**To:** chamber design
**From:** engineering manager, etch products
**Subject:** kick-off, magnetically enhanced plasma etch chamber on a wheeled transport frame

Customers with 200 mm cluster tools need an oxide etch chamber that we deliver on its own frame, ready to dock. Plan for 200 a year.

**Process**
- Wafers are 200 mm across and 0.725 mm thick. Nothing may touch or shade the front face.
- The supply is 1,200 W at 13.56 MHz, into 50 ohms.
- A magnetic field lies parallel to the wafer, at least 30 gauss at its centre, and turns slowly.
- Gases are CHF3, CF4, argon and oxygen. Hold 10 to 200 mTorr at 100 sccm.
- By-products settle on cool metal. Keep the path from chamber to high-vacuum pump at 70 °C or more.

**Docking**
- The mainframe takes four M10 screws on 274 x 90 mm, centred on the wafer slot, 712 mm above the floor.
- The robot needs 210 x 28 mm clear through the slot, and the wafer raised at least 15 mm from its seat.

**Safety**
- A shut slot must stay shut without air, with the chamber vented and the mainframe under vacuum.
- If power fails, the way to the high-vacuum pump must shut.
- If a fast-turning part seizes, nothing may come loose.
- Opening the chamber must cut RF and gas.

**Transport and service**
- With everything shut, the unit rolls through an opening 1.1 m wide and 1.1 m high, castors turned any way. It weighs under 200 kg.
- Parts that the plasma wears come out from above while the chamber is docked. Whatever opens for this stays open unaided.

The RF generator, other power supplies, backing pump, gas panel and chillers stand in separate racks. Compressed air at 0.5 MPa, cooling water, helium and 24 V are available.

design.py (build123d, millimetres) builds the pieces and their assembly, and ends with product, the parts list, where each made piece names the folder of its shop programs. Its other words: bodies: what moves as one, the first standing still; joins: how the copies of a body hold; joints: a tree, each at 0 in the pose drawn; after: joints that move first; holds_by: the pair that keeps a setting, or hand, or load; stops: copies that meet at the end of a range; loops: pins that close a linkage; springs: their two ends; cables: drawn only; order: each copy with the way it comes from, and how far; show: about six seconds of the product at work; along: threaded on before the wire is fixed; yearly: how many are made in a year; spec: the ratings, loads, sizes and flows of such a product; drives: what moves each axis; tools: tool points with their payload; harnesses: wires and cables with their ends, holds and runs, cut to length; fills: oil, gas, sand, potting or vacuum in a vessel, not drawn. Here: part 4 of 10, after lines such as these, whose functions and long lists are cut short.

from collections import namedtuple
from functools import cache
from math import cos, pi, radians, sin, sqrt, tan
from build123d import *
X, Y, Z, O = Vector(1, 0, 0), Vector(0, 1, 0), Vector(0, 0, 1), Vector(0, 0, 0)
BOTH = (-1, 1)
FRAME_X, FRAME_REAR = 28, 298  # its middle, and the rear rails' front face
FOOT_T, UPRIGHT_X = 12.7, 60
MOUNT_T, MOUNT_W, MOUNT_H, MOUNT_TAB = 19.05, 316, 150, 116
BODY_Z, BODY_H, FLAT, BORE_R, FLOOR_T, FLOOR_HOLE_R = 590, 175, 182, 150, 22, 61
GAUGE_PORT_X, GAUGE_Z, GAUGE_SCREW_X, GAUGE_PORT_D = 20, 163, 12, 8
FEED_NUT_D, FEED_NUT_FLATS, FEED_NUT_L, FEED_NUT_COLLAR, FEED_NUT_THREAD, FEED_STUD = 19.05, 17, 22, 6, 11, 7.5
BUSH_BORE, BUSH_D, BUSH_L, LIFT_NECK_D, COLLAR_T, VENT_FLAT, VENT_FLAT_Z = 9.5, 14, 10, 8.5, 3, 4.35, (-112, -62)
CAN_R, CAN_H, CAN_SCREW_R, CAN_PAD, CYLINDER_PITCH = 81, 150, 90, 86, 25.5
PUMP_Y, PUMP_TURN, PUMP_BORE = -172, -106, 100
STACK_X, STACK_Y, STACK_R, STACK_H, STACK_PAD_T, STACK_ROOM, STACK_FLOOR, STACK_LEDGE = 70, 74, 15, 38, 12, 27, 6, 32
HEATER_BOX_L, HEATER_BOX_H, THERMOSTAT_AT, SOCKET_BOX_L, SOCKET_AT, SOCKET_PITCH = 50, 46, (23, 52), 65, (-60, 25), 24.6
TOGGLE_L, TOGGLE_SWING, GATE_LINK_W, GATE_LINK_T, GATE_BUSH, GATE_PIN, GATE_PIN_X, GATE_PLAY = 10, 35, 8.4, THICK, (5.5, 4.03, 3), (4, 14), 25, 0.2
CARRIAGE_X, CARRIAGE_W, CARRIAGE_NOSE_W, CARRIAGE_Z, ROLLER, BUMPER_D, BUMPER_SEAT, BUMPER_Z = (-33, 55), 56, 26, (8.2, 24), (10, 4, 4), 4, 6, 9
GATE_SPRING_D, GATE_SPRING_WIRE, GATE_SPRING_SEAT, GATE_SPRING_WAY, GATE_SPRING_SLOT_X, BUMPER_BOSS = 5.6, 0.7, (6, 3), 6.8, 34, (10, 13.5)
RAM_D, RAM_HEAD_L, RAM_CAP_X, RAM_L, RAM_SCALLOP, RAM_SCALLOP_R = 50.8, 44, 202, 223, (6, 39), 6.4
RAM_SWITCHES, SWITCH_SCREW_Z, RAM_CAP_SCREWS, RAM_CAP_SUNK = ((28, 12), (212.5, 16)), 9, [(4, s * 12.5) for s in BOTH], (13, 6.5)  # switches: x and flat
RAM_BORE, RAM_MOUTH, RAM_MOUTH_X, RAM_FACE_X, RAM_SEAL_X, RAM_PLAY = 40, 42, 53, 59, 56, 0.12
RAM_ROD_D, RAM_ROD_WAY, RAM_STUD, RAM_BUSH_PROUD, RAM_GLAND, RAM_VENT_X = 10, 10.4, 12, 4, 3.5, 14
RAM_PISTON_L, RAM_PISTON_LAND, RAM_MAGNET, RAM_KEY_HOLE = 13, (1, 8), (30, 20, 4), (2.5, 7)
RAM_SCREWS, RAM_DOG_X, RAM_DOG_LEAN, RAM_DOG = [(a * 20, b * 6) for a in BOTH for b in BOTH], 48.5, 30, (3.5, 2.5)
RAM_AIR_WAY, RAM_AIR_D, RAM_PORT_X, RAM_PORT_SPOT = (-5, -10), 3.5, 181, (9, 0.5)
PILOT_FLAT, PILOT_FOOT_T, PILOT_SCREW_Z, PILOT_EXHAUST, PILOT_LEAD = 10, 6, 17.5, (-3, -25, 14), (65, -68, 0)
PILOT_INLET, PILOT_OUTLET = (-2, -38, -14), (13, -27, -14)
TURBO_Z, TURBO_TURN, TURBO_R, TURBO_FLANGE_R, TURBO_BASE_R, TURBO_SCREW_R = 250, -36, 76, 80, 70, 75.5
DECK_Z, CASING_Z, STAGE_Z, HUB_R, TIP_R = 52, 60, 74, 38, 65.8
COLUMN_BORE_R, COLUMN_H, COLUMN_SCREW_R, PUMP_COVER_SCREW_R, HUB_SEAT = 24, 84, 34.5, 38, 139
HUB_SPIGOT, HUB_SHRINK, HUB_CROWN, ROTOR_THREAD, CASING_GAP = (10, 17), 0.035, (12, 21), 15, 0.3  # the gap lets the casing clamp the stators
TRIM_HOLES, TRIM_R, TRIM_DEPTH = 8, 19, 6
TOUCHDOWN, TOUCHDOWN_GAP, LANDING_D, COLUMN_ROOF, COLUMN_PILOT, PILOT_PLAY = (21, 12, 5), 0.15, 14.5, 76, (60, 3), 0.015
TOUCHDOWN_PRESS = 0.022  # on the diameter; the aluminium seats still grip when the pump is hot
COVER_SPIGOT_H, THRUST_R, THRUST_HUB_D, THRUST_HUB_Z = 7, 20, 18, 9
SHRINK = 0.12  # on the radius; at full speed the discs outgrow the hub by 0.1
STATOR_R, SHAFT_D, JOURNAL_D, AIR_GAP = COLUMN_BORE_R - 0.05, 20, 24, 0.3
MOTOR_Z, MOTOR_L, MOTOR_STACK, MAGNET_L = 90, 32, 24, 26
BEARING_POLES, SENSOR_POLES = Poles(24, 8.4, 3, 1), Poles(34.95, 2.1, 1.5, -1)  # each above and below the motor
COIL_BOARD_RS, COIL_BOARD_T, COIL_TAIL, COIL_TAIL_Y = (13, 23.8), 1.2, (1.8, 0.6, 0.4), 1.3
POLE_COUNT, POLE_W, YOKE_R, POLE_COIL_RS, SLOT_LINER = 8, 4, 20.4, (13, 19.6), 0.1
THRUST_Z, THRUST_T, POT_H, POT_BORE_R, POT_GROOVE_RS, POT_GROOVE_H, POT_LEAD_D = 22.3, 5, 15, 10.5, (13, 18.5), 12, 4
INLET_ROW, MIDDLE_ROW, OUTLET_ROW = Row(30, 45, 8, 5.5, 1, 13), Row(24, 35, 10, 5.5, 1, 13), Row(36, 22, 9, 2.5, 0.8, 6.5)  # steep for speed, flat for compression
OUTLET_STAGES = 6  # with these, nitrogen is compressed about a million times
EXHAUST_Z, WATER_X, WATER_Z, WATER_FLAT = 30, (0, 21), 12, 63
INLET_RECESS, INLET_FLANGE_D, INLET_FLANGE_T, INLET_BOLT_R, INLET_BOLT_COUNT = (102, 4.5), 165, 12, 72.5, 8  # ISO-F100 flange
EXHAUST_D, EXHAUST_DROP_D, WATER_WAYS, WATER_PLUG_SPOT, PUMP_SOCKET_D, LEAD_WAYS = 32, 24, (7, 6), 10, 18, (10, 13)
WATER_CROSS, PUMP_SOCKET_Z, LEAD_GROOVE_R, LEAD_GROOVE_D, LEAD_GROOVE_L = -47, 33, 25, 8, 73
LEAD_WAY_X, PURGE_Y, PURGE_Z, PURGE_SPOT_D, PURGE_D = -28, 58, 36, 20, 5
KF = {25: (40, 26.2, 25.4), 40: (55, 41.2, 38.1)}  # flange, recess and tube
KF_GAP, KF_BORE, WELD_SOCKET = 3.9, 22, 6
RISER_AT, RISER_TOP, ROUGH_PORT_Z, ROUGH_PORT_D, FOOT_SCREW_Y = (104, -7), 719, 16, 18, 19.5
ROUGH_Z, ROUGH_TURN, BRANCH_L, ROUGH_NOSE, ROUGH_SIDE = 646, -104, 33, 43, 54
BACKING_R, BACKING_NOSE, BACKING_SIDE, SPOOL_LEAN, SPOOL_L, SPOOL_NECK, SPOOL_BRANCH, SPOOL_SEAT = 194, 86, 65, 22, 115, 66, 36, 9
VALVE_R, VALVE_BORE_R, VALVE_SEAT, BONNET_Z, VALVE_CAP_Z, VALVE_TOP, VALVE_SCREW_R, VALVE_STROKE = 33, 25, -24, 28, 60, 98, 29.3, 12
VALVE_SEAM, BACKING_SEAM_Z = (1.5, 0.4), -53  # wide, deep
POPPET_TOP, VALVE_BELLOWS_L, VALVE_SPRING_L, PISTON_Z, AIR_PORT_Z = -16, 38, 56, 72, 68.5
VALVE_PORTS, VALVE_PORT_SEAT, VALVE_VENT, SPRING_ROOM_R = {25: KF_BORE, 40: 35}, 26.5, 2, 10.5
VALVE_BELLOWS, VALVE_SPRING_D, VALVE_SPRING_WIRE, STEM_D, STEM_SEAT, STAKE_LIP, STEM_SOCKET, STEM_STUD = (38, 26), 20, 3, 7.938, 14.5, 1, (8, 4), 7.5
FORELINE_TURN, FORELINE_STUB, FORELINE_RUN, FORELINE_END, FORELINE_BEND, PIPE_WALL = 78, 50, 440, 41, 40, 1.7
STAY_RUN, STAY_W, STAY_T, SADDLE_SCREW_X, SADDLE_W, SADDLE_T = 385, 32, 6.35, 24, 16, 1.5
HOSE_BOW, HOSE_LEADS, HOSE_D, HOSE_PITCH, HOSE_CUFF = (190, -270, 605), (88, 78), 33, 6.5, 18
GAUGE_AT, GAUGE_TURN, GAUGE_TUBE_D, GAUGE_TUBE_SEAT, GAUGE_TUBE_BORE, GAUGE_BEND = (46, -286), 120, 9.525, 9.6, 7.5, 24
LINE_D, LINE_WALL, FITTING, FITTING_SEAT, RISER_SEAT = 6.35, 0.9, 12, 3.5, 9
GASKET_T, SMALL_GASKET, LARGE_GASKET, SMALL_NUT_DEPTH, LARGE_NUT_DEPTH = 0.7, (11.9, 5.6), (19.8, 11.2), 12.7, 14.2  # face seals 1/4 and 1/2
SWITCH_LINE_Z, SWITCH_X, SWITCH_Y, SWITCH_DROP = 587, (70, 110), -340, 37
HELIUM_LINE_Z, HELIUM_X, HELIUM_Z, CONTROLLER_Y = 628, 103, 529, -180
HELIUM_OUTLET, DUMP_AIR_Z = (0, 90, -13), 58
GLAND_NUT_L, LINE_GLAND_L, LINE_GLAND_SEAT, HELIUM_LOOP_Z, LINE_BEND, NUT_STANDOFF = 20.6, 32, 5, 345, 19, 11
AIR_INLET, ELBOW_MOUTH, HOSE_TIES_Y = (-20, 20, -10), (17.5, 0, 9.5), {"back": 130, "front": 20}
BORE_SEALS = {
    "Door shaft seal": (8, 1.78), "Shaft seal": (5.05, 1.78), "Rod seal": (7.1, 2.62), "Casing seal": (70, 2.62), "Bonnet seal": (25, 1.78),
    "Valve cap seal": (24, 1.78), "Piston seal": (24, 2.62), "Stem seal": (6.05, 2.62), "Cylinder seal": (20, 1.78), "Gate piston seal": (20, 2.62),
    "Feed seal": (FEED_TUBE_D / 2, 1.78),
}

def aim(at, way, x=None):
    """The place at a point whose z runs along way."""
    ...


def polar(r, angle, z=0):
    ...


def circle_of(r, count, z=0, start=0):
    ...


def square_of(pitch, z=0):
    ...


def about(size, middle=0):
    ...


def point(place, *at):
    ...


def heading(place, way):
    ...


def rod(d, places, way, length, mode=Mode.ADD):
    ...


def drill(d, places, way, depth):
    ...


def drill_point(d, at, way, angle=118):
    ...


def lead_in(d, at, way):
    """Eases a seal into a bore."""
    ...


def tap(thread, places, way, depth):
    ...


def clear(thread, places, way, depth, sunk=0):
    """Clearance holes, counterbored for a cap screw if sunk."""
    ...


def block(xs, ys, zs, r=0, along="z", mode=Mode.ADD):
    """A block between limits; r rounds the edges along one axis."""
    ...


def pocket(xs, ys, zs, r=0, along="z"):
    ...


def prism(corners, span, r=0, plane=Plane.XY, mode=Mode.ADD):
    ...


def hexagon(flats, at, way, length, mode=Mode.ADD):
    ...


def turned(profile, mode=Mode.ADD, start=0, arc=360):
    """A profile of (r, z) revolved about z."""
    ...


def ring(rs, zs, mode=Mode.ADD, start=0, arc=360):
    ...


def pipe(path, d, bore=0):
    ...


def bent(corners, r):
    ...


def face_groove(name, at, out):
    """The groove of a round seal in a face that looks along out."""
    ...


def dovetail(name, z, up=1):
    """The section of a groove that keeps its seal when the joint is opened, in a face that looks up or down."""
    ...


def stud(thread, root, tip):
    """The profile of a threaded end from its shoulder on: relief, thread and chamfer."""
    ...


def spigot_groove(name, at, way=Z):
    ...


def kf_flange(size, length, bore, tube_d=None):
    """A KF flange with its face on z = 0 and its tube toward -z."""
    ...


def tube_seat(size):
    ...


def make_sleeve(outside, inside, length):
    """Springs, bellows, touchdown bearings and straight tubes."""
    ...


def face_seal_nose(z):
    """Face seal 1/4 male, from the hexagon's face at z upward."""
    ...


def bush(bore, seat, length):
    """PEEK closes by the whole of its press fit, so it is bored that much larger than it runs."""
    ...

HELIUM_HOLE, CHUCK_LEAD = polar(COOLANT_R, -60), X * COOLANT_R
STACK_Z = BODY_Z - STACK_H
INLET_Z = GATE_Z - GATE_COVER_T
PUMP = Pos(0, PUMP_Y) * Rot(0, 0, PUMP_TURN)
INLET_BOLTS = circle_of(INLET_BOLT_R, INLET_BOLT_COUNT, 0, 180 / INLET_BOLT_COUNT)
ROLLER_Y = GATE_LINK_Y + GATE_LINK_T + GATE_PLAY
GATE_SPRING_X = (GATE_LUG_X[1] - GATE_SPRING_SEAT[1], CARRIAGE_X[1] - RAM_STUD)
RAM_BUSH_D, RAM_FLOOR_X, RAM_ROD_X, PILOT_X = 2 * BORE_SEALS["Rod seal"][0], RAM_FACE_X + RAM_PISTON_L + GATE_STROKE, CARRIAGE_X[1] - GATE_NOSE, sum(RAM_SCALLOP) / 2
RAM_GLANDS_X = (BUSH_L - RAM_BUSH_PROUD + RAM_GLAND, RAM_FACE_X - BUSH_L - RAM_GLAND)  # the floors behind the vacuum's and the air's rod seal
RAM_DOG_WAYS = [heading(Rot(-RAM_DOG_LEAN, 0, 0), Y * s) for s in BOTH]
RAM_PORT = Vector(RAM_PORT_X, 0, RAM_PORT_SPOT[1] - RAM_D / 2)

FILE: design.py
@cache
def make_gate_axle():
    """A roller is pressed on each end."""
    with BuildPart() as axle:
        Cylinder(GATE_PIN[0] / 2, 2 * (ROLLER_Y + ROLLER[2]))
        chamfer(axle.edges().filter_by(GeomType.CIRCLE), 0.3)
    return axle.part


def make_gate_roller():
    return make_sleeve(ROLLER[0], ROLLER[1] - 0.015, ROLLER[2])


def make_gate_spring():
    """Holds the gate up while it travels: 6 N, against 1.5 N from its weight."""
    return make_sleeve(GATE_SPRING_D, GATE_SPRING_D - 2 * GATE_SPRING_WIRE, GATE_SPRING_X[1] - GATE_SPRING_X[0])


@cache
def make_cylinder_head():
    """Guides the rod in two bushes, of which the front one centres it on the gate body; the room between its two rod seals is vented."""
    r, mouth, bore, seat, way = RAM_D / 2, (RAM_MOUTH - RAM_PLAY) / 2, (RAM_BORE - RAM_PLAY) / 2, RAM_BUSH_D / 2, RAM_ROD_WAY / 2
    (front, rear), (switch, flat), port = RAM_GLANDS_X, RAM_SWITCHES[0], Vector(PILOT_X, -PILOT_FLAT, RAM_AIR_WAY[1])
    with BuildPart() as head:
        with Locations(aim(O, X)):
            turned([(seat, 0), (r, 0), (r, RAM_HEAD_L), (mouth, RAM_HEAD_L), (mouth, RAM_MOUTH_X - 0.5), (bore, RAM_MOUTH_X - 0.5), (bore, RAM_FACE_X), (seat, RAM_FACE_X),
                    (seat, rear), (way, rear), (way, front), (seat, front)])
        spigot_groove("Cylinder seal", X * RAM_SEAL_X, X)
        face_groove("Cylinder head seal", O, -X)
        pocket(RAM_SCALLOP, (flat, r), about(RAM_D))
        pocket(RAM_SCALLOP, (-RAM_D, -PILOT_FLAT), about(RAM_D), RAM_SCALLOP_R)
        clear(4, [(0, y, z) for y, z in RAM_SCREWS], X, RAM_SCALLOP[0])
        tap(3, [(switch, flat, s * SWITCH_SCREW_Z) for s in BOTH], -Y, 7)
        tap(3, [(PILOT_X, -PILOT_FLAT, s * PILOT_SCREW_Z) for s in BOTH], Y, 7)
        face_groove("Pilot seal", port, -Y)
        drill(RAM_AIR_D, [port], Y, 8)
        drill(RAM_AIR_D - 0.5, [(RAM_FACE_X, *RAM_AIR_WAY)], -X, RAM_FACE_X - PILOT_X)
        drill(VALVE_VENT, [X * RAM_VENT_X], -Z, r)
        for out in RAM_DOG_WAYS:
            drill(RAM_DOG[0] + 0.1, [X * RAM_DOG_X + out * RAM_MOUTH / 2], -out, RAM_DOG[1])
            drill_point(RAM_DOG[0] + 0.1, X * RAM_DOG_X + out * (RAM_MOUTH / 2 - RAM_DOG[1]), -out)
    return head.part


@cache
def make_rod_bush():
    return bush(RAM_ROD_D + 0.06, RAM_BUSH_D, BUSH_L)


@cache
def make_gate_cylinder():
    r, mouth, bore = RAM_D / 2, RAM_MOUTH / 2, RAM_BORE / 2
    with BuildPart() as barrel:
        with Locations(aim(O, X)):
            turned([(mouth, RAM_HEAD_L), (r - 0.5, RAM_HEAD_L), (r, RAM_HEAD_L + 0.5), (r, RAM_CAP_X), (0, RAM_CAP_X), (0, RAM_FLOOR_X), (bore, RAM_FLOOR_X),
                    (bore, RAM_MOUTH_X), (mouth, RAM_MOUTH_X)])
        lead_in(RAM_BORE, X * RAM_MOUTH_X, X)
        for out in RAM_DOG_WAYS:
            tap(5, [X * RAM_DOG_X], out, r)
        tap(5, [X * RAM_PORT_X], -Z, r)
        drill(RAM_PORT_SPOT[0], [RAM_PORT], -Z, 1)
        tap(6, [(RAM_CAP_X, y, z) for y, z in RAM_CAP_SCREWS], -X, 14)
    return barrel.part


@cache
def make_dog_screw():
    with BuildPart() as screw:
        rod(RAM_DOG[0], [O], -Z, RAM_DOG[1])
        rod(5, [O], Z, 6 - RAM_DOG[1])
        hexagon(2.5, Z * (6 - RAM_DOG[1]), -Z, 2, Mode.SUBTRACT)
    return screw.part


@cache
def make_cylinder_cap():
    """Carries the switch that reports the open gate."""
    r, (switch, flat) = RAM_D / 2, RAM_SWITCHES[1]
    with BuildPart() as cap:
        with Locations(aim(O, X)):
            turned([(0, RAM_CAP_X), (r - 0.3, RAM_CAP_X), (r, RAM_CAP_X + 0.3), (r, RAM_L - 0.8), (r - 0.8, RAM_L), (0, RAM_L)])
        pocket((RAM_CAP_X, RAM_L), (flat, r), about(RAM_D))
        tap(3, [(switch, flat, s * SWITCH_SCREW_Z) for s in BOTH], -Y, 7)
        clear(6, [(RAM_L, y, z) for y, z in RAM_CAP_SCREWS], -X, RAM_L - RAM_CAP_X)
        drill(RAM_CAP_SUNK[0], [(RAM_L, y, z) for y, z in RAM_CAP_SCREWS], -X, RAM_CAP_SUNK[1])
    return cap.part


@cache
def make_gate_rod():
    gate, piston = RAM_ROD_X - RAM_STUD, RAM_FACE_X + RAM_STUD
    with BuildPart() as stem:
        with Locations(aim(O, X)):
            turned([(0, gate), *stud(8, RAM_ROD_X, gate)[::-1], (RAM_ROD_D / 2, RAM_ROD_X), (RAM_ROD_D / 2, RAM_FACE_X - 1.5), (RAM_ROD_D / 2 - 0.4, RAM_FACE_X),
                    *stud(8, RAM_FACE_X, piston), (0, piston)])
    return stem.part


@cache
def make_gate_piston():
    """A pin spanner in its two holes screws it and the rod home; the magnet sits on its boss."""
    with BuildPart() as piston:
        rod(RAM_MAGNET[1] - 0.1, [O], Z, RAM_PISTON_L)
        ring((0, RAM_BORE / 2 - 0.1), RAM_PISTON_LAND)
        spigot_groove("Gate piston seal", Z * sum(RAM_PISTON_LAND) / 2)
        tap(8, [O], Z, RAM_PISTON_L)
        drill(RAM_KEY_HOLE[0], circle_of(RAM_KEY_HOLE[1], 2, RAM_PISTON_L, 45), -Z, 4)
    return piston.part


@cache
def make_limit_switch():
    with BuildPart() as switch:
        block(about(20), (0, 32), about(30), 1.5, "y")
        for s in BOTH:
            block(about(17), (32, 44), about(12, s * 7.5), 1, "y")
        for z in (-9, 0, 9):
            pocket((9, 10), (0, 32), about(1.5, z))
        clear(3, [(0, 44, s * SWITCH_SCREW_Z) for s in BOTH], -Y, 44, 33)
    return switch.part


@cache
def make_pilot_valve():
    """The port in its foot opens the gate, and the outlet underneath shuts it."""
    with BuildPart() as valve:
        block(about(18), (-PILOT_FOOT_T, 0), about(42), 3, "y")
        block(about(18), (-18, 0), about(28), 3, "y")
        block((-10, 21), (-46, -18), about(28), 2, "y")
        rod(10, [(8, -37, 14)], Z, 7)
        drill(RAM_AIR_D, [Z * RAM_AIR_WAY[1]], -Y, PILOT_FOOT_T)
        tap(5, [PILOT_EXHAUST], -Z, 5)
        tap(5, [PILOT_INLET, PILOT_OUTLET], Z, 5)
        clear(3, [Z * s * PILOT_SCREW_Z for s in BOTH], -Y, PILOT_FOOT_T)
    return valve.part


@cache
def make_pilot_coil():
    with BuildPart() as coil:
        block((21, 54), (-52, -18), about(28), 3, "x")
        for y in range(-45, -24, 4):
            pocket((23, 52), about(1.5, y), (13.2, 14))
        block((27, 49), (-76, -52), about(22), 3, "y")
        rod(14, [PILOT_LEAD], -X, 16)
    return coil.part


@cache
def make_silencer():
    with BuildPart() as silencer:
        turned([(0, -4), (2.5, -4), (2.5, 0), (6, 0), (6, 4), (5, 14), (0, 14)])
    return silencer.part


# Turbopump

TURBO = Pos(0, PUMP_Y, TURBO_Z) * Rot(0, 0, TURBO_TURN)
TURBO_H = INLET_Z - TURBO_Z
STAGE_TOP = STAGE_Z + OUTLET_STAGES * OUTLET_ROW.pitch + MIDDLE_ROW.pitch + INLET_ROW.pitch
EXHAUST_R = BACKING_R - BACKING_NOSE - KF_GAP
TOUCHDOWNS_Z = (COVER_SPIGOT_H - TOUCHDOWN[2], DECK_Z + COLUMN_ROOF)
LANDINGS_Z = (COVER_SPIGOT_H + TOUCHDOWN_GAP, TOUCHDOWNS_Z[1] - TOUCHDOWN_GAP)
SHAFT_END_D = TOUCHDOWN[1] - 2 * TOUCHDOWN_GAP
TOUCHDOWN_SEAT_R = (TOUCHDOWN[0] - TOUCHDOWN_PRESS) / 2
# Lower journal, seat of the thrust disc, body, upper landing, upper journal and the hub's spigot: diameter, from, to
PUMP_SHAFT_STEPS = [(SHAFT_END_D, 1, THRUST_HUB_Z), (12.03, THRUST_HUB_Z, THRUST_Z + THRUST_T), (SHAFT_D, THRUST_Z + THRUST_T, 126), (LANDING_D, 126, LANDINGS_Z[1]),
                           (SHAFT_END_D, LANDINGS_Z[1], HUB_SEAT), (HUB_SPIGOT[0] + HUB_SHRINK, HUB_SEAT, HUB_SEAT + HUB_SPIGOT[1] - 1)]
POT_SEAT = THRUST_Z + THRUST_T + AIR_GAP + POT_H
JOURNAL_BORE, JOURNAL_L = SHAFT_D - 0.02, round(SENSOR_POLES.offset - MAGNET_L / 2)
POLE_BEARINGS = [360 * (k + 0.5) / POLE_COUNT for k in range(POLE_COUNT)]
COIL_BOARD_Z = BEARING_POLES.offset + BEARING_POLES.stack / 2 + BEARING_POLES.build


@cache
def make_pump_casing():
    low, top = CASING_Z + CASING_GAP, TURBO_H - 8
    with BuildPart() as casing:
        turned([(TURBO_BASE_R, low), (TURBO_FLANGE_R, low), (TURBO_FLANGE_R, 92), (TURBO_R, 102), (TURBO_R, 160), (55, 160), (55, top),
                (PUMP_BORE / 2, top), (PUMP_BORE / 2, 157), (TIP_R + 1, 148), (TIP_R + 1, STAGE_TOP), (TURBO_BASE_R, STAGE_TOP)])
        fillet([e for e in casing.edges().filter_by(GeomType.CIRCLE) if abs(e.radius - TURBO_R) < 0.01 and e.arc_center.Z > 150], 6)
        lead_in(2 * TURBO_BASE_R, Z * low, Z)
        tap(5, circle_of(TURBO_SCREW_R, 6, low, 30), Z, 11)
    return casing.part


@cache
def make_inlet_flange():
    """A rotor that seizes in 5 ms gives 1000 N m. Eight bolts at 8 kN hold 700 by friction, and bear the whole with 47 MPa of shear."""
    rim, recess, floor, back = INLET_FLANGE_D / 2, INLET_RECESS[0] / 2, -INLET_RECESS[1], -INLET_FLANGE_T
    with BuildPart() as flange:
        turned([(PUMP_BORE / 2, -8), (55.05, -8), (55.05, back), (rim, back), (rim, 0), (recess, 0), (recess, floor), (PUMP_BORE / 2, floor)])  # ISO-F100 flange
        clear(8, INLET_BOLTS, -Z, INLET_FLANGE_T)
    return flange.part


PUMP_SOCKET = aim((3 - TURBO_BASE_R, 0, PUMP_SOCKET_Z), -X, Y)
PURGE_PORT = aim((LEAD_WAY_X, PURGE_Y, PURGE_Z), Y, X)  # nitrogen keeps the etch gases from the windings


@cache
def make_pump_base():
    spigot = TURBO_BASE_R - 0.05
    with BuildPart() as base:
        turned([(COLUMN_BORE_R, 0), (TURBO_BASE_R - 2, 0), (TURBO_BASE_R, 2), (TURBO_BASE_R, DECK_Z), (TURBO_FLANGE_R, DECK_Z), (TURBO_FLANGE_R, CASING_Z), (spigot, CASING_Z), (spigot, STAGE_Z),
                (64, STAGE_Z), (64, DECK_Z), (18, DECK_Z), (18, POT_SEAT), (COLUMN_BORE_R, POT_SEAT)])
        spigot_groove("Casing seal", Z * (CASING_Z + 6))
        drill(COLUMN_PILOT[0], [Z * DECK_Z], -Z, COLUMN_PILOT[1] + 0.5)
        drill(EXHAUST_DROP_D, [(51, 0, DECK_Z)], -Z, DECK_Z - EXHAUST_Z)
        drill(EXHAUST_D, [(TURBO_BASE_R, 0, EXHAUST_Z)], -X, 32)
        drill(tube_seat(40), [(TURBO_BASE_R, 0, EXHAUST_Z)], -X, 5)
        tap(4, circle_of(COLUMN_SCREW_R, 4, DECK_Z, 45), -Z, 9)
        tap(4, circle_of(PUMP_COVER_SCREW_R, 4, 0, 45), Z, 9)
        clear(5, circle_of(TURBO_SCREW_R, 6, DECK_Z, 30), Z, 8)
        with Locations(Rot(0, 0, -TURBO_TURN)):
            pocket(about(80), (-TURBO_BASE_R, -WATER_FLAT), (0, 2 * WATER_Z))
            tap(10, [(x, -WATER_FLAT, WATER_Z) for x in WATER_X], Y, 12)
            drill(WATER_WAYS[0], [(x, -WATER_FLAT, WATER_Z) for x in WATER_X], Y, 22)
            drill(WATER_WAYS[1], [(-60, WATER_CROSS, WATER_Z)], X, 60 + WATER_X[1])
            tap(8, [(-60, WATER_CROSS, WATER_Z)], X, 29)
            drill(WATER_PLUG_SPOT, [(-60, WATER_CROSS, WATER_Z)], X, 14)
        with Locations(PUMP_SOCKET):
            pocket(about(44), about(34), (0, 5))
            drill(PUMP_SOCKET_D, [O], -Z, 32)
            tap(3, square_of(SOCKET_PITCH), -Z, 8)
        face_groove("Socket seal", PUMP_SOCKET.position, -X)
        drill(LEAD_WAYS[0], [(10 - TURBO_BASE_R, 0, PUMP_SOCKET_Z)], X, 32)
        drill(LEAD_WAYS[1], [(LEAD_WAY_X, 0, DECK_Z)], -Z, DECK_Z - 10)
        with Locations(PURGE_PORT):
            drill(PURGE_SPOT_D, [O], Z, TURBO_BASE_R - PURGE_Y)
            tap(10, [O], -Z, 12)
            drill(PURGE_D, [O], -Z, PURGE_Y)
    return base.part


@cache
def make_pump_socket():
    with BuildPart() as socket:
        turned([(0, -3), (8.9, -3), (8.9, 0), (12.5, 0), (12.5, 16), (9, 18), (9, 32), (5, 38), (0, 38)])
        block(about(32), about(32), (0, 2), 3)
        clear(3, square_of(SOCKET_PITCH), Z, 2)
    return socket.part


@cache
def make_exhaust_flange():
    with BuildPart() as flange:
        kf_flange(40, EXHAUST_R - TURBO_BASE_R + 5, EXHAUST_D)
    return flange.part


@cache
def make_pump_cover():
    spigot, seat = COLUMN_BORE_R - PILOT_PLAY, TOUCHDOWNS_Z[0]
    with BuildPart() as cover:
        turned([(0, -6), (45, -6), (45, 0), (spigot, 0), (spigot, COVER_SPIGOT_H), (TOUCHDOWN_SEAT_R, COVER_SPIGOT_H), (TOUCHDOWN_SEAT_R, seat), (9, seat), (9, 0), (0, 0)])
        face_groove("Pump cover seal", O, Z)
        clear(4, circle_of(PUMP_COVER_SCREW_R, 4, 0, 45), -Z, 6)
    return cover.part


@cache
def make_motor_column():
    """Its spigot centres it in the base, and the lip at its top backs the upper touchdown bearing."""
    spigot, low, lip = COLUMN_PILOT[0] / 2 - PILOT_PLAY, -COLUMN_PILOT[1], COLUMN_ROOF + TOUCHDOWN[2]
    with BuildPart() as column:
        turned([(COLUMN_BORE_R, low), (spigot, low), (spigot, 0), (38.8, 0), (38.8, 6), (30.5, 6), (30.5, COLUMN_H), (9, COLUMN_H), (9, lip), (TOUCHDOWN_SEAT_R, lip),
                (TOUCHDOWN_SEAT_R, COLUMN_ROOF), (COLUMN_BORE_R, COLUMN_ROOF)])
        clear(4, circle_of(COLUMN_SCREW_R, 4, 0, 45), Z, 6)
        drill(LEAD_GROOVE_D, [(-LEAD_GROOVE_R, 0, low)], Z, LEAD_GROOVE_L - low)  # way for the leads
        drill_point(LEAD_GROOVE_D, (-LEAD_GROOVE_R, 0, LEAD_GROOVE_L), Z)
    return column.part


@cache
def make_pump_shaft():
    """Floats half the magnets' gap clear of the touchdown bearings; if it rises, its shoulder lands on the upper one's inner ring."""
    with BuildPart() as shaft:
        for d, low, high in PUMP_SHAFT_STEPS:
            rod(d, [Z * low], Z, high - low)
        fillet([e for e in shaft.edges().filter_by(GeomType.CIRCLE) if e.radius < 8 and round(e.arc_center.Z, 1) in PUMP_SHAFT_STEPS[2][1:]], 0.5)
        tap(6, [Z * high], -Z, ROTOR_THREAD)
    return shaft.part


@cache
def make_thrust_disc():
    """If the rotor drops, the nose of its hub lands on the lower touchdown bearing's inner ring, with the disc still clear of the magnet."""
    bore, hub, nose, neck_z, tip = TOUCHDOWN[1] / 2, THRUST_HUB_D / 2, LANDING_D / 2, THRUST_HUB_Z - THRUST_Z, LANDINGS_Z[0] - THRUST_Z
    with BuildPart() as disc:
        turned([(bore, tip), (nose, tip), (nose, neck_z), (hub, neck_z), (hub, 0), (THRUST_R, 0), (THRUST_R, THRUST_T), (bore + 0.6, THRUST_T), (bore, THRUST_T - 0.6)])
    return disc.part


@cache
def make_thrust_spacer():
    with BuildPart() as spacer:
        ring((21, STATOR_R), (0, THRUST_T + 2 * AIR_GAP))
    return spacer.part


@cache
def make_axial_bearing():
    """A pot magnet whose two ring poles face the thrust disc at z = 0."""
    with BuildPart() as pot:
        ring((POT_BORE_R, STATOR_R), (-POT_H, 0))
        ring(POT_GROOVE_RS, (-POT_GROOVE_H, 0), Mode.SUBTRACT)
        drill(POT_LEAD_D, [(-STATOR_R, 0, -POT_GROOVE_H / 2)], X, STATOR_R - POT_GROOVE_RS[1] + 1)
    return pot.part


@cache
def make_axial_coil():
    with BuildPart() as coil:
        ring((POT_GROOVE_RS[0] + SLOT_LINER, POT_GROOVE_RS[1] - SLOT_LINER), (-POT_GROOVE_H, -0.5))
    return coil.part


@cache
def make_pole_stack(poles):
    """Eight poles in four pairs, two pairs on each axis."""
    with BuildPart() as stack:
        ring((YOKE_R, STATOR_R), about(poles.stack))
        with PolarLocations(YOKE_R / 2 + 1, POLE_COUNT, POLE_BEARINGS[0]):
            Box(YOKE_R, POLE_W, poles.stack)
        Cylinder(JOURNAL_D / 2 + AIR_GAP, poles.stack, mode=Mode.SUBTRACT)
    return stack.part


@cache
def make_pole_coil(poles):
    """Needle-wound on its pole; its two ends are folded, tinned and laid on the coil board's pads."""
    width, face = POLE_W + 2 * SLOT_LINER, poles.stack / 2 + poles.build
    long, wide, thick = COIL_TAIL
    with BuildPart() as coil:
        block(POLE_COIL_RS, about(width + 2 * poles.build), about(2 * face), poles.build, "x")
        pocket(POLE_COIL_RS, about(width), about(poles.stack))
        for s in BOTH:
            block((POLE_COIL_RS[1], POLE_COIL_RS[1] + long), about(wide, s * COIL_TAIL_Y), about(thick, poles.board_side * (face - thick / 2)))
    return coil.part


@cache
def make_coil_board():
    """Lies between a bearing and its sensor ring. Its back links the bearing's coils into four magnets, its front the sensor's into two half bridges."""
    with BuildPart() as board:
        ring(COIL_BOARD_RS, (0, COIL_BOARD_T))
    return board.part


@cache
def make_journal():
    """Ends under the middle of its sensor ring, so that the two rings together also read the rotor's height."""
    return make_sleeve(JOURNAL_D, JOURNAL_BORE, JOURNAL_L)


@cache
def make_pump_motor_stator():
    with BuildPart() as stator:
        ring((JOURNAL_D / 2 + 0.4, STATOR_R), about(MOTOR_STACK))
        ring((JOURNAL_D / 2 + 1, STATOR_R - 1), about(MOTOR_L))
        fillet([e for e in stator.edges().filter_by(GeomType.CIRCLE) if abs(e.arc_center.Z) > MOTOR_L / 2 - 1], 3)  # end turns
    return stator.part


@cache
def make_rotor_hub():
    """Shrunk on the shaft's spigot; 60 K and full speed take 0.024 of the fit, so it stays tight.

    The whole rotor is then run in its own bearings and trimmed by their sensors, with grub screws as needed in the crown's and the skirt's holes.
    """
    low, r, floor, (crown, top) = STAGE_Z - 6, HUB_SPIGOT[0] / 2, HUB_SEAT + HUB_SPIGOT[1], (HUB_SEAT + h for h in HUB_CROWN)
    with BuildPart() as hub:
        turned([(32, low), (HUB_R + 3, low), (HUB_R + 3, STAGE_Z), (HUB_R + SHRINK, STAGE_Z), (HUB_R + SHRINK, STAGE_TOP + 3), (24, crown), (14, crown), (12, top),
                (3.3, top), (3.3, floor), (r, floor), (r, HUB_SEAT), (32, HUB_SEAT)])
        tap(3, circle_of(TRIM_R, TRIM_HOLES, crown), -Z, TRIM_DEPTH)
        for out in circle_of(1, TRIM_HOLES):
            tap(3, [out * (HUB_R + 3) + Z * (low + 3)], -out, TRIM_DEPTH)
    return hub.part


def blade_row(row, rs, z, hand, arc=360):
    """Flat blades between two radii, leaning from the plane of the row; in the tall rows the chord leaves a land on both edges."""
    with PolarLocations(0, row.blades * arc // 360, 180 / row.blades, arc):
        with Locations(Pos(sum(rs) / 2, 0, z + row.height / 2) * Rot(hand * row.lean, 0, 0)):
            Box(rs[1] - rs[0] + 2, row.chord, row.thick)
    ring(rs, (z, z + row.height), Mode.INTERSECT)


def rotor_blades_z(row):
    """Midway between two rows of the stator."""
    return row.pitch / 2


@cache
def make_rotor_disc(row=MIDDLE_ROW):
    with BuildPart() as disc:
        blade_row(row, (HUB_R + 2, TIP_R), rotor_blades_z(row), 1)
        ring((HUB_R, HUB_R + 3), (0, row.pitch))
    return disc.part


@cache
def make_stator_half(row=MIDDLE_ROW):
    with BuildPart() as stator:
        blade_row(row, (HUB_R + 5, TIP_R + 2), 0, -1, 180)
        ring((HUB_R + 4, HUB_R + 6), (0, row.height))
        ring((TIP_R + 1, TURBO_BASE_R - 0.1), (0, row.height))
        pocket(about(2 * TURBO_R), (-TURBO_R, 0.1), (0, row.height))
    return stator.part


@cache
def make_stator_spacer(row=MIDDLE_ROW):
    with BuildPart() as spacer:
        ring((TIP_R + 1, TURBO_BASE_R - 0.1), (0, row.pitch - row.height))
    return spacer.part


def make_inlet_rotor_disc():
    return make_rotor_disc(INLET_ROW)


def make_inlet_stator_half():
    return make_stator_half(INLET_ROW)


def make_outlet_rotor_disc():
    return make_rotor_disc(OUTLET_ROW)

def make_outlet_stator_half():
    return make_stator_half(OUTLET_ROW)


def make_outlet_stator_spacer():
    return make_stator_spacer(OUTLET_ROW)


@cache
def make_inlet_ring():
    """ISO100 ring with its splinter screen."""
    web = KF_GAP / 2
    with BuildPart() as inlet:
        turned([(49, -web - 2), (50.85, -web - 2), (50.85, -web), (53.5, -web), (53.5, web), (50.85, web), (50.85, web + 2), (49, web + 2)])
        with BuildSketch():
            Circle(49.5)
            with Locations(*[(8 * i, 8 * j) for i in range(-5, 6) for j in range(-5, 6) if i * i + j * j < 30]):
                Rectangle(7.4, 7.4, mode=Mode.SUBTRACT)  # mesh
        extrude(amount=0.5)
    return inlet.part


@cache
def make_water_fitting():
    with BuildPart() as fitting:
        turned([(0, -9), (5, -9), (5, 0), (5.5, 0), (5.5, 62), (8, 62), (8, 88), (4.9, 88), (4.9, 103), (4.3, 106), (0, 106)])
        hexagon(16, O, Z, 12)
        hexagon(17, Z * 66, Z, 16)
        drill(6, [Z * -9], Z, 115)
    return fitting.part


@cache
def make_hose_collar():
    with BuildPart() as collar:
        turned([(4.75, 0), (9, 0), (10, 1), (10, 4), (7.3, 4), (7.3, 1), (4.75, 1)])
    return collar.part


@cache
def make_water_hose():
    floor = 7.2 - TURBO_Z - WATER_Z
    with BuildPart() as hose:
        with BuildLine(mode=Mode.PRIVATE) as path:
            Line(O, Y * -18)
            Spline((0, -18, 0), (5, -62, -45), (-3, -92, -140), (-20, -140, -228), (-30, -230, floor), tangents=(-Y, -Y))
        pipe(path.wire(), 14, 9.5)
    return hose.part


# Roughing line

RISER = Pos(point(PUMP, *RISER_AT))
RISER_FOOT_Z = STACK_Z + ROUGH_PORT_Z
RISER_Z = RISER_FOOT_Z + 10
RISER_L = RISER_TOP - 6 - RISER_Z
ROUGH_WAY = polar(1, ROUGH_TURN)
ROUGH = aim(point(RISER, 0, 0, ROUGH_Z) + ROUGH_WAY * (BRANCH_L + KF_GAP + ROUGH_NOSE), ROUGH_WAY, polar(1, ROUGH_TURN + 90))
BACKING = TURBO * Pos(BACKING_R, 0, EXHAUST_Z) * Rot(-SPOOL_LEAN, 0, 0) * aim(O, X, Z)
SPOOL_UP = heading(BACKING, X)
SPOOL_BACK = SPOOL_UP.cross(polar(1, FORELINE_TURN)).cross(SPOOL_UP).normalized()
SPOOL = aim(point(BACKING, BACKING_SIDE + KF_GAP, 0, 0), SPOOL_UP, SPOOL_BACK)
HOSE_START = point(ROUGH, ROUGH_SIDE + KF_GAP, 0, 0)
VALVE_ROOF = PISTON_Z + 8 + VALVE_STROKE
FORELINE_KNEE = SPOOL_BACK * FORELINE_STUB + polar(FORELINE_RUN, FORELINE_TURN)
FORELINE_WAY = [SPOOL_BACK * SPOOL_SEAT, SPOOL_BACK * FORELINE_STUB, FORELINE_KNEE, FORELINE_KNEE + X * FORELINE_END]
FORELINE = Pos(point(SPOOL, 0, 0, SPOOL_BRANCH))
STAY = FORELINE * Pos(FORELINE_WAY[1] + polar(STAY_RUN, FORELINE_TURN, -KF[25][2] / 2))
SADDLE_SCREWS = [polar(s * SADDLE_SCREW_X, FORELINE_TURN - 90) for s in BOTH]


@cache
def make_kf_ring(size):
    lip, web = KF[size][1] / 2 - 0.1, KF_GAP / 2
    with BuildPart() as centring:
        turned([(lip - 1, -web - 2), (lip, -web - 2), (lip, -web), (lip + 5, -web), (lip + 6, 0), (lip + 5, web), (lip, web), (lip, web + 2), (lip - 1, web + 2)])
    return centring.part


def clamp_bolt_x(size):
    return KF[size][0] / 2 + 13.5


@cache
def make_clamp_jaw(size, side):
    """Half of a KF clamp; the half on side 1 carries the swing bolt."""
    rim, bore, bolt = KF[size][0] / 2, KF[size][2] / 2 + 2, clamp_bolt_x(size)
    mouth, root = 4.95 + (rim - bore) * tan(radians(15)), 4.95 - 2.2 * tan(radians(15))
    with BuildPart() as jaw:
        turned([(bore, -8), (rim + 5, -8), (rim + 7, -6), (rim + 7, 6), (rim + 5, 8), (bore, 8), (bore, mouth), (rim + 2.2, root), (rim + 2.2, -root), (bore, -mouth)], start=93 - 90 * side, arc=174)
        block((rim + 4, bolt + 6), about(7, side * 5.5), about(13), 2, "y")
        block((-rim - 12, -rim - 4), about(9, side * 4.5), about(12), 2)
        if side == 1:
            rod(5, [(bolt, 9, 0)], -Y, 32)
        else:
            drill(5.5, [X * bolt], -Y, 9)
    return jaw.part


@cache
def make_wing_nut():
    with BuildPart() as nut:
        turned([(0, 0), (5.5, 0), (4.5, 9), (0, 9)])
        for s in BOTH:
            prism([(s * 3, 2), (s * 11, 7), (s * 13, 19), (s * 6, 18), (s * 3, 9)], about(2.4), 1, Plane.YZ)
        tap(5, [O], Z, 9)
    return nut.part


@cache
def make_kf_blank():
    with BuildPart() as blank:
        turned([(0, -5), (12.5, -5), (20, -3), (20, 0), (13.1, 0), (13.1, -2.5), (0, -2.5)])  # KF25 flange
    return blank.part


@cache
def make_weld_flange():
    with BuildPart() as flange:
        kf_flange(25, 12, KF_BORE, 28)
        drill(tube_seat(25), [Z * -12], Z, WELD_SOCKET)
    return flange.part


@cache
def make_riser_foot():
    back = STACK_X - RISER_AT[0]
    with BuildPart() as foot:
        block((back, 16), about(50), about(28), 3, "x")
        drill(ROUGH_PORT_D, [X * back], X, -back)
        drill(KF_BORE, [Z * 14], -Z, 24.5)
        drill(tube_seat(25), [Z * 14], -Z, 4)
        face_groove("Riser seal", X * back, -X)
        clear(4, [(back, s * FOOT_SCREW_Y, 0) for s in BOTH], X, 16 - back)
    return foot.part


@cache
def make_riser_tube():
    with BuildPart() as riser:
        ring((KF[25][2] / 2 - PIPE_WALL, KF[25][2] / 2), (0, RISER_L))
        drill(19.05, [Z * (ROUGH_Z - RISER_Z)], ROUGH_WAY, 15)
        drill(LINE_D + 0.05, [Z * (z - RISER_Z) for z in (SWITCH_LINE_Z, HELIUM_LINE_Z)], X, 15)
    return riser.part


@cache
def make_riser_branch():
    with BuildPart() as branch:
        kf_flange(40, BRANCH_L - 6, 16, 19)
    return branch.part


def valve_body(nose, skirt, port, seams=()):
    """z = 0 is the side port's axis; the KF40 inlet lies nose below it."""
    with BuildPart() as body:
        turned([(15.5, -skirt), (VALVE_R - 3, -skirt), (VALVE_R, 3 - skirt), (VALVE_R, BONNET_Z - 0.4), (VALVE_R - 0.4, BONNET_Z), (VALVE_BORE_R, BONNET_Z), (VALVE_BORE_R, VALVE_SEAT), (15.5, VALVE_SEAT)])
        with Locations(aim(Z * -nose, -Z)):
            kf_flange(40, nose - skirt, 31)
        for z in seams:
            ring((VALVE_R - VALVE_SEAM[1], VALVE_R), about(VALVE_SEAM[0], z), Mode.SUBTRACT)
        lead_in(2 * VALVE_BORE_R, Z * BONNET_Z, -Z)
        drill(VALVE_PORTS[port], [O], X, VALVE_R)
        drill(tube_seat(port), [X * VALVE_PORT_SEAT], X, 10)
        tap(3, circle_of(VALVE_SCREW_R, 4, BONNET_Z, 30), -Z, 8)
    return body.part


@cache
def make_roughing_valve_body():
    return valve_body(ROUGH_NOSE, 33, 25)


@cache
def make_backing_valve_body():
    return valve_body(BACKING_NOSE, 74, 40, [BACKING_SEAM_Z])


@cache
def make_roughing_valve_port():
    with BuildPart() as port:
        kf_flange(25, ROUGH_SIDE - VALVE_PORT_SEAT, KF_BORE)
    return port.part


@cache
def make_backing_valve_port():
    with BuildPart() as port:
        kf_flange(40, BACKING_SIDE - VALVE_PORT_SEAT, VALVE_PORTS[40])
    return port.part


@cache
def make_valve_bonnet():
    low, spring, top = POPPET_TOP + VALVE_BELLOWS_L, POPPET_TOP + VALVE_SPRING_L, VALVE_CAP_Z + 5
    with BuildPart() as bonnet:
        turned([(SPRING_ROOM_R, low), (VALVE_BORE_R - 0.05, low), (VALVE_BORE_R - 0.05, BONNET_Z), (VALVE_R, BONNET_Z), (VALVE_R, VALVE_CAP_Z), (23.95, VALVE_CAP_Z), (23.95, top), (4.2, top), (4.2, spring), (SPRING_ROOM_R, spring)])
        drill(2 * BORE_SEALS["Stem seal"][0], [Z * top], -Z, STEM_SEAT)
        drill(VALVE_VENT, [Z * (spring - 4)], -Y, VALVE_R)
        spigot_groove("Bonnet seal", Z * (BONNET_Z - 3))
        spigot_groove("Valve cap seal", Z * (VALVE_CAP_Z + 2.5))
        clear(3, circle_of(VALVE_SCREW_R, 4, VALVE_CAP_Z, 30), -Z, VALVE_CAP_Z - BONNET_Z, 8)
        tap(3, circle_of(VALVE_SCREW_R, 4, VALVE_CAP_Z, 45), -Z, 7)
    return bonnet.part


@cache
def make_valve_poppet():
    with BuildPart() as poppet:
        rod(43, [Z * VALVE_SEAT], Z, POPPET_TOP - VALVE_SEAT)
        drill(STEM_SOCKET[0], [Z * POPPET_TOP], -Z, STEM_SOCKET[1])
        turned(dovetail("Poppet seal", VALVE_SEAT, -1), Mode.SUBTRACT)
    return poppet.part


@cache
def make_valve_stem():
    foot, tip = POPPET_TOP - STEM_SOCKET[1], PISTON_Z + STEM_STUD
    with BuildPart() as stem:
        turned([(0, foot), (STEM_D / 2, foot), (STEM_D / 2, PISTON_Z), *stud(6, PISTON_Z, tip), (0, tip)])
    return stem.part


@cache
def make_valve_piston():
    with BuildPart() as piston:
        ring((3, 23.9), (0, 8))
        spigot_groove("Piston seal", Z * 4)
    return piston.part


@cache
def make_valve_cap():
    with BuildPart() as cap:
        turned([(24, VALVE_CAP_Z), (VALVE_R + 0.5, VALVE_CAP_Z), (VALVE_R + 0.5, VALVE_TOP - 0.5), (VALVE_R, VALVE_TOP), (0, VALVE_TOP), (0, VALVE_ROOF), (24, VALVE_ROOF)])
        lead_in(48, Z * VALVE_CAP_Z, Z)
        clear(3, circle_of(VALVE_SCREW_R, 4, VALVE_TOP, 45), -Z, VALVE_TOP - VALVE_CAP_Z, 2.5)
        tap(5, [Z * AIR_PORT_Z], -X, VALVE_R + 1)
        drill(10, [(-VALVE_R, 0, AIR_PORT_Z)], -X, 1)
        drill(VALVE_VENT, [Z * (VALVE_ROOF - 1.2)], -Y, VALVE_R + 1)
    return cap.part


def make_valve_bellows():
    return make_sleeve(*VALVE_BELLOWS, VALVE_BELLOWS_L)


def make_valve_spring():
    """144 N on the seat, against 105 N of air pressure under it; 317 N when open."""
    return make_sleeve(VALVE_SPRING_D, VALVE_SPRING_D - 2 * VALVE_SPRING_WIRE, VALVE_SPRING_L)


@cache
def make_stem_bush():
    return bush(round(STEM_D), 2 * BORE_SEALS["Stem seal"][0], BUSH_L)


@cache
def make_air_elbow():
    with BuildPart() as elbow:
        rod(5, [O], -Z, 5)
        hexagon(8, O, Z, 7)
        rod(6, [O], Z, 14)
        block(about(9), about(9), (13, 22), 1)
        rod(8, [Z * 17.5], X, 13)
        drill(2.5, [Z * -5], Z, 23)
        drill(4, [(-2, 0, 17.5)], X, 15)
    return elbow.part


@cache
def make_foreline_spool():
    bore, tube, end = KF_BORE / 2, KF[25][2] / 2, SPOOL_L - WELD_SOCKET
    with BuildPart() as spool:
        with Locations(aim(O, -Z)):
            kf_flange(40, SPOOL_NECK, KF_BORE, 32)
        turned([(bore, SPOOL_NECK), (16, SPOOL_NECK), (tube, SPOOL_NECK + 4), (tube, end), (bore, end)])
        drill(KF_BORE - 1, [Z * SPOOL_BRANCH], X, 16)
        drill(tube_seat(25), [(SPOOL_SEAT, 0, SPOOL_BRANCH)], X, 10)
    return spool.part


@cache
def make_foreline():
    with BuildPart() as foreline:
        pipe(bent(FORELINE_WAY, FORELINE_BEND), KF[25][2], KF[25][2] - 2 * PIPE_WALL)
    return foreline.part


@cache
def make_foreline_stay():
    """Reaches from the frame's upright under the foreline, whose end the mainframe carries in service."""
    root = Vector(FRAME_X + UPRIGHT_X - STAY.position.X, FRAME_REAR + MOUNT_T - STAY.position.Y)
    with BuildPart() as stay:
        with BuildSketch():
            with BuildLine():
                FilletPolyline(root, root - Y * (MOUNT_T + 30), SADDLE_SCREWS[0] * 2, SADDLE_SCREWS[1] * 1.5, radius=STAY_W)
            trace(line_width=STAY_W)
        extrude(amount=STAY_T, dir=-Z)
        tap(5, SADDLE_SCREWS, -Z, STAY_T)
    return stay.part


@cache
def make_pipe_saddle():
    """The pipe runs along y."""
    r = KF[25][2] / 2
    with BuildPart() as saddle:
        block(about(2 * SADDLE_SCREW_X + SADDLE_W), about(SADDLE_W), (0, SADDLE_T), 5)
        for radius, mode in ((r + SADDLE_T, Mode.ADD), (r, Mode.SUBTRACT)):
            rod(2 * radius, [(0, -SADDLE_W / 2, r)], Y, SADDLE_W, mode)
            block(about(2 * radius), about(SADDLE_W), (0, r), mode=mode)
        pocket(about(4 * r), about(SADDLE_W), (-r, 0))
        clear(5, [X * s * SADDLE_SCREW_X for s in BOTH], Z, SADDLE_T)
    return saddle.part


@cache
def make_metal_hose():
    """Its origin is the upper flange's face."""
    out, end = heading(ROUGH, X), point(SPOOL, 0, 0, SPOOL_L + KF_GAP) - HOSE_START
    root, crest = HOSE_D / 2 - 2, HOSE_D / 2
    with BuildPart() as hose:
        with BuildLine(mode=Mode.PRIVATE):
            way = Bezier(out * HOSE_CUFF, out * HOSE_LEADS[0], Vector(HOSE_BOW) - HOSE_START, end + SPOOL_UP * HOSE_LEADS[1], end + SPOOL_UP * HOSE_CUFF)
        folds = round(way.length / HOSE_PITCH)
        planes = [Plane(way @ t, x_dir=(way % t).cross(Y), z_dir=way % t) for t in (k / folds / 2 for k in range(2 * folds + 1))]
        beads = [Solid.make_loft([plane * Wire.make_circle(r) for r, plane in zip((root, crest, root), planes[2 * k:])]) for k in range(folds)]
        add(beads[0].fuse(*beads[1:], glue=True))
        add(Solid.make_loft([plane * Wire.make_circle(11.8) for plane in planes[::2]], ruled=True), mode=Mode.SUBTRACT)
        with Locations(aim(O, -out), aim(end, -SPOOL_UP)):
            kf_flange(25, HOSE_CUFF + 0.5, 22)
    return hose.part


# Gauges and small lines

GAUGE = Pos(*GAUGE_AT, BODY_Z + GAUGE_Z)
GAUGE_WAY = polar(1, GAUGE_TURN)
GAUGE_KNEE = GAUGE_WAY * ((GAUGE_PORT_X - GAUGE_AT[0]) / GAUGE_WAY.X)
GAUGE_LINE = [GAUGE_WAY * 34, GAUGE_KNEE, Vector(GAUGE_KNEE.X, -FLAT - 3 - GAUGE_AT[1])]
DUMP_ACTUATOR = aim(O, polar(1, 15), -Z)


@cache
def make_gauge_flange():
    with BuildPart() as flange:
        block(about(34), about(18), (0, 6), 4)
        drill(GAUGE_TUBE_BORE, [O], Z, 3)
        drill(GAUGE_TUBE_SEAT, [Z * 3], Z, 3)
        clear(4, [X * s * GAUGE_SCREW_X for s in BOTH], Z, 6)
    return flange.part


@cache
def make_gauge_tube():
    """Its origin lies on the gauge valve's axis."""
    with BuildPart() as tube:
        pipe(bent(GAUGE_LINE, GAUGE_BEND), GAUGE_TUBE_D, GAUGE_TUBE_D - 2 * LINE_WALL)
    return tube.part


@cache
def make_gauge_gland():
    with BuildPart() as gland:
        hexagon(15.9, O, -Z, 6)
        face_seal_nose(0)
        drill(4.6, [Z * -6], Z, 22)
        drill(GAUGE_TUBE_SEAT, [Z * -6], Z, 4)
    return gland.part


@cache
def make_gauge_valve():
    with BuildPart() as valve:
        turned([(0, -51), (17, -51), (17, -32), (20, -31), (20, -18), (13.5, -15), (13.5, 8), (7, 17), (7, 27), (11.115, 27), (11.115, 47.2), (0, 47.2)])  # face seal 1/2 male
        hexagon(24, Z * 25, Z, 7)
        drill(10.2, [Z * -4], Z, 52)
        rod(11, [GAUGE_WAY * 8], GAUGE_WAY, 8)
        hexagon(19.05, GAUGE_WAY * 14, GAUGE_WAY, 15)
        tap(14.29, [GAUGE_WAY * 29], -GAUGE_WAY, SMALL_NUT_DEPTH + GASKET_T)
        drill(4.6, [O], GAUGE_WAY, 20)
        tap(5, [(4, -21, -25)], Y, 8)
        drill(9, [(4, -21, -25)], Y, 3)
    return valve.part


@cache
def make_gauge_valve_cap():
    with BuildPart() as cap:
        turned([(0, -12), (16, -12), (17.5, -10.5), (17.5, 0), (0, 0)])
    return cap.part


@cache
def make_push_elbow():
    with BuildPart() as elbow:
        rod(5, [O], -Z, 4)
        rod(8, [O], Z, 14)
        rod(9, [(-4.5, 0, 9.5)], X, 22)
        drill(4, [ELBOW_MOUTH], -X, 12)
        drill(3, [ELBOW_MOUTH], -X, 19.5)
        drill(2.5, [Z * 10], -Z, 14)
    return elbow.part


def line_tube(length):
    return make_sleeve(LINE_D, LINE_D - 2 * LINE_WALL, length)


def make_switch_feed_tube():
    return line_tube(SWITCH_X[0] - FITTING_SEAT - RISER.position.X - RISER_SEAT)


def make_switch_link_tube():
    return line_tube(SWITCH_X[1] - SWITCH_X[0] - 2 * FITTING_SEAT)


def make_dump_tube():
    return line_tube(HELIUM_X - FITTING_SEAT - RISER.position.X - RISER_SEAT)


def make_helium_tube():
    return line_tube(HELIUM_LINE_Z - FITTING_SEAT - HELIUM_Z - 11)


DUMP_NUT_Y = CONTROLLER_Y + NUT_STANDOFF
HELIUM_PORTS = [HELIUM_HOLE + Z * (BODY_Z - CAN_H - FEED_NUT_L), Vector(HELIUM_X, CONTROLLER_Y, HELIUM_Z) + HELIUM_OUTLET]
HELIUM_ENDS = [at - Z * (NUT_STANDOFF + LINE_GLAND_L - LINE_GLAND_SEAT) for at in HELIUM_PORTS]
HELIUM_LOOP = [at - HELIUM_ENDS[0] for at in (HELIUM_ENDS[0], *[Vector(end.X, end.Y, HELIUM_LOOP_Z) for end in HELIUM_ENDS], HELIUM_ENDS[1])]


def make_dump_link_tube():
    return line_tube(DUMP_NUT_Y - LINE_GLAND_L + LINE_GLAND_SEAT - RISER.position.Y - 11)


@cache
def make_helium_feed_pipe():
    """From the cathode's feed to the controller; part of the vacuum wall, so it is welded and face-sealed."""
    with BuildPart() as feed:
        pipe(bent(HELIUM_LOOP, LINE_BEND), LINE_D, LINE_D - 2 * LINE_WALL)
    return feed.part


@cache
def make_line_gland():
    """Face seal 1/4 female; z = 0 is the mouth of its nut."""
    with BuildPart() as gland:
        hexagon(19.05, O, Z, GLAND_NUT_L)  # the nut is drawn in one with its gland
        rod(8.9, [O], Z, LINE_GLAND_L)
        tap(14.29, [O], Z, SMALL_NUT_DEPTH + GASKET_T)
        drill(4.6, [O], Z, LINE_GLAND_L)
        drill(LINE_D + 0.05, [Z * LINE_GLAND_L], -Z, LINE_GLAND_SEAT)
    return gland.part


@cache
def make_weld_fitting(ports):
    """Socket-weld block with ports toward -z, x and, if it has three, y."""
    with BuildPart() as fitting:
        Box(FITTING, FITTING, FITTING)
        chamfer(fitting.edges(), 0.8)
        Box(4.8, 4.8, 4.8, mode=Mode.SUBTRACT)
        for way in (-Z, X, Y)[:ports]:
            drill(4.4, [O], way, FITTING)
            drill(LINE_D + 0.05, [way * FITTING_SEAT], way, FITTING)
    return fitting.part


@cache
def make_line_union():
    length = RISER.position.Y - SWITCH_Y - 2 * FITTING_SEAT
    with BuildPart() as union:
        rod(LINE_D, [O], Z, length)
        hexagon(19.05, Z * 18, Z, 20.6)
        rod(14.29, [Z * 38], Z, 6)
        hexagon(15.9, Z * 43, Z, 8)
        drill(4.6, [O], Z, length)
    return union.part


@cache
def make_switch_gland():
    """z = 0 is the middle of the fitting that it hangs from."""
    with BuildPart() as gland:
        rod(LINE_D, [Z * FITTING_SEAT], Z, SWITCH_DROP - 10)
        hexagon(15.9, Z * (SWITCH_DROP - 3), -Z, 6)
        face_seal_nose(SWITCH_DROP - 3)
        drill(4.6, [O], Z, 60)
    return gland.part


@cache
def make_pressure_switch():
    with BuildPart() as switch:
        hexagon(19.05, O, Z, 17)
        turned([(0, 17), (13, 17), (14, 18), (14, 34), (0, 34)])
        tap(14.29, [O], Z, SMALL_NUT_DEPTH + GASKET_T)
    return switch.part


@cache
def make_pressure_switch_cap():
    with BuildPart() as cap:
        turned([(0, 34), (13.5, 34), (13.5, 40), (12, 42), (5, 42), (4, 48), (0, 48)])
    return cap.part
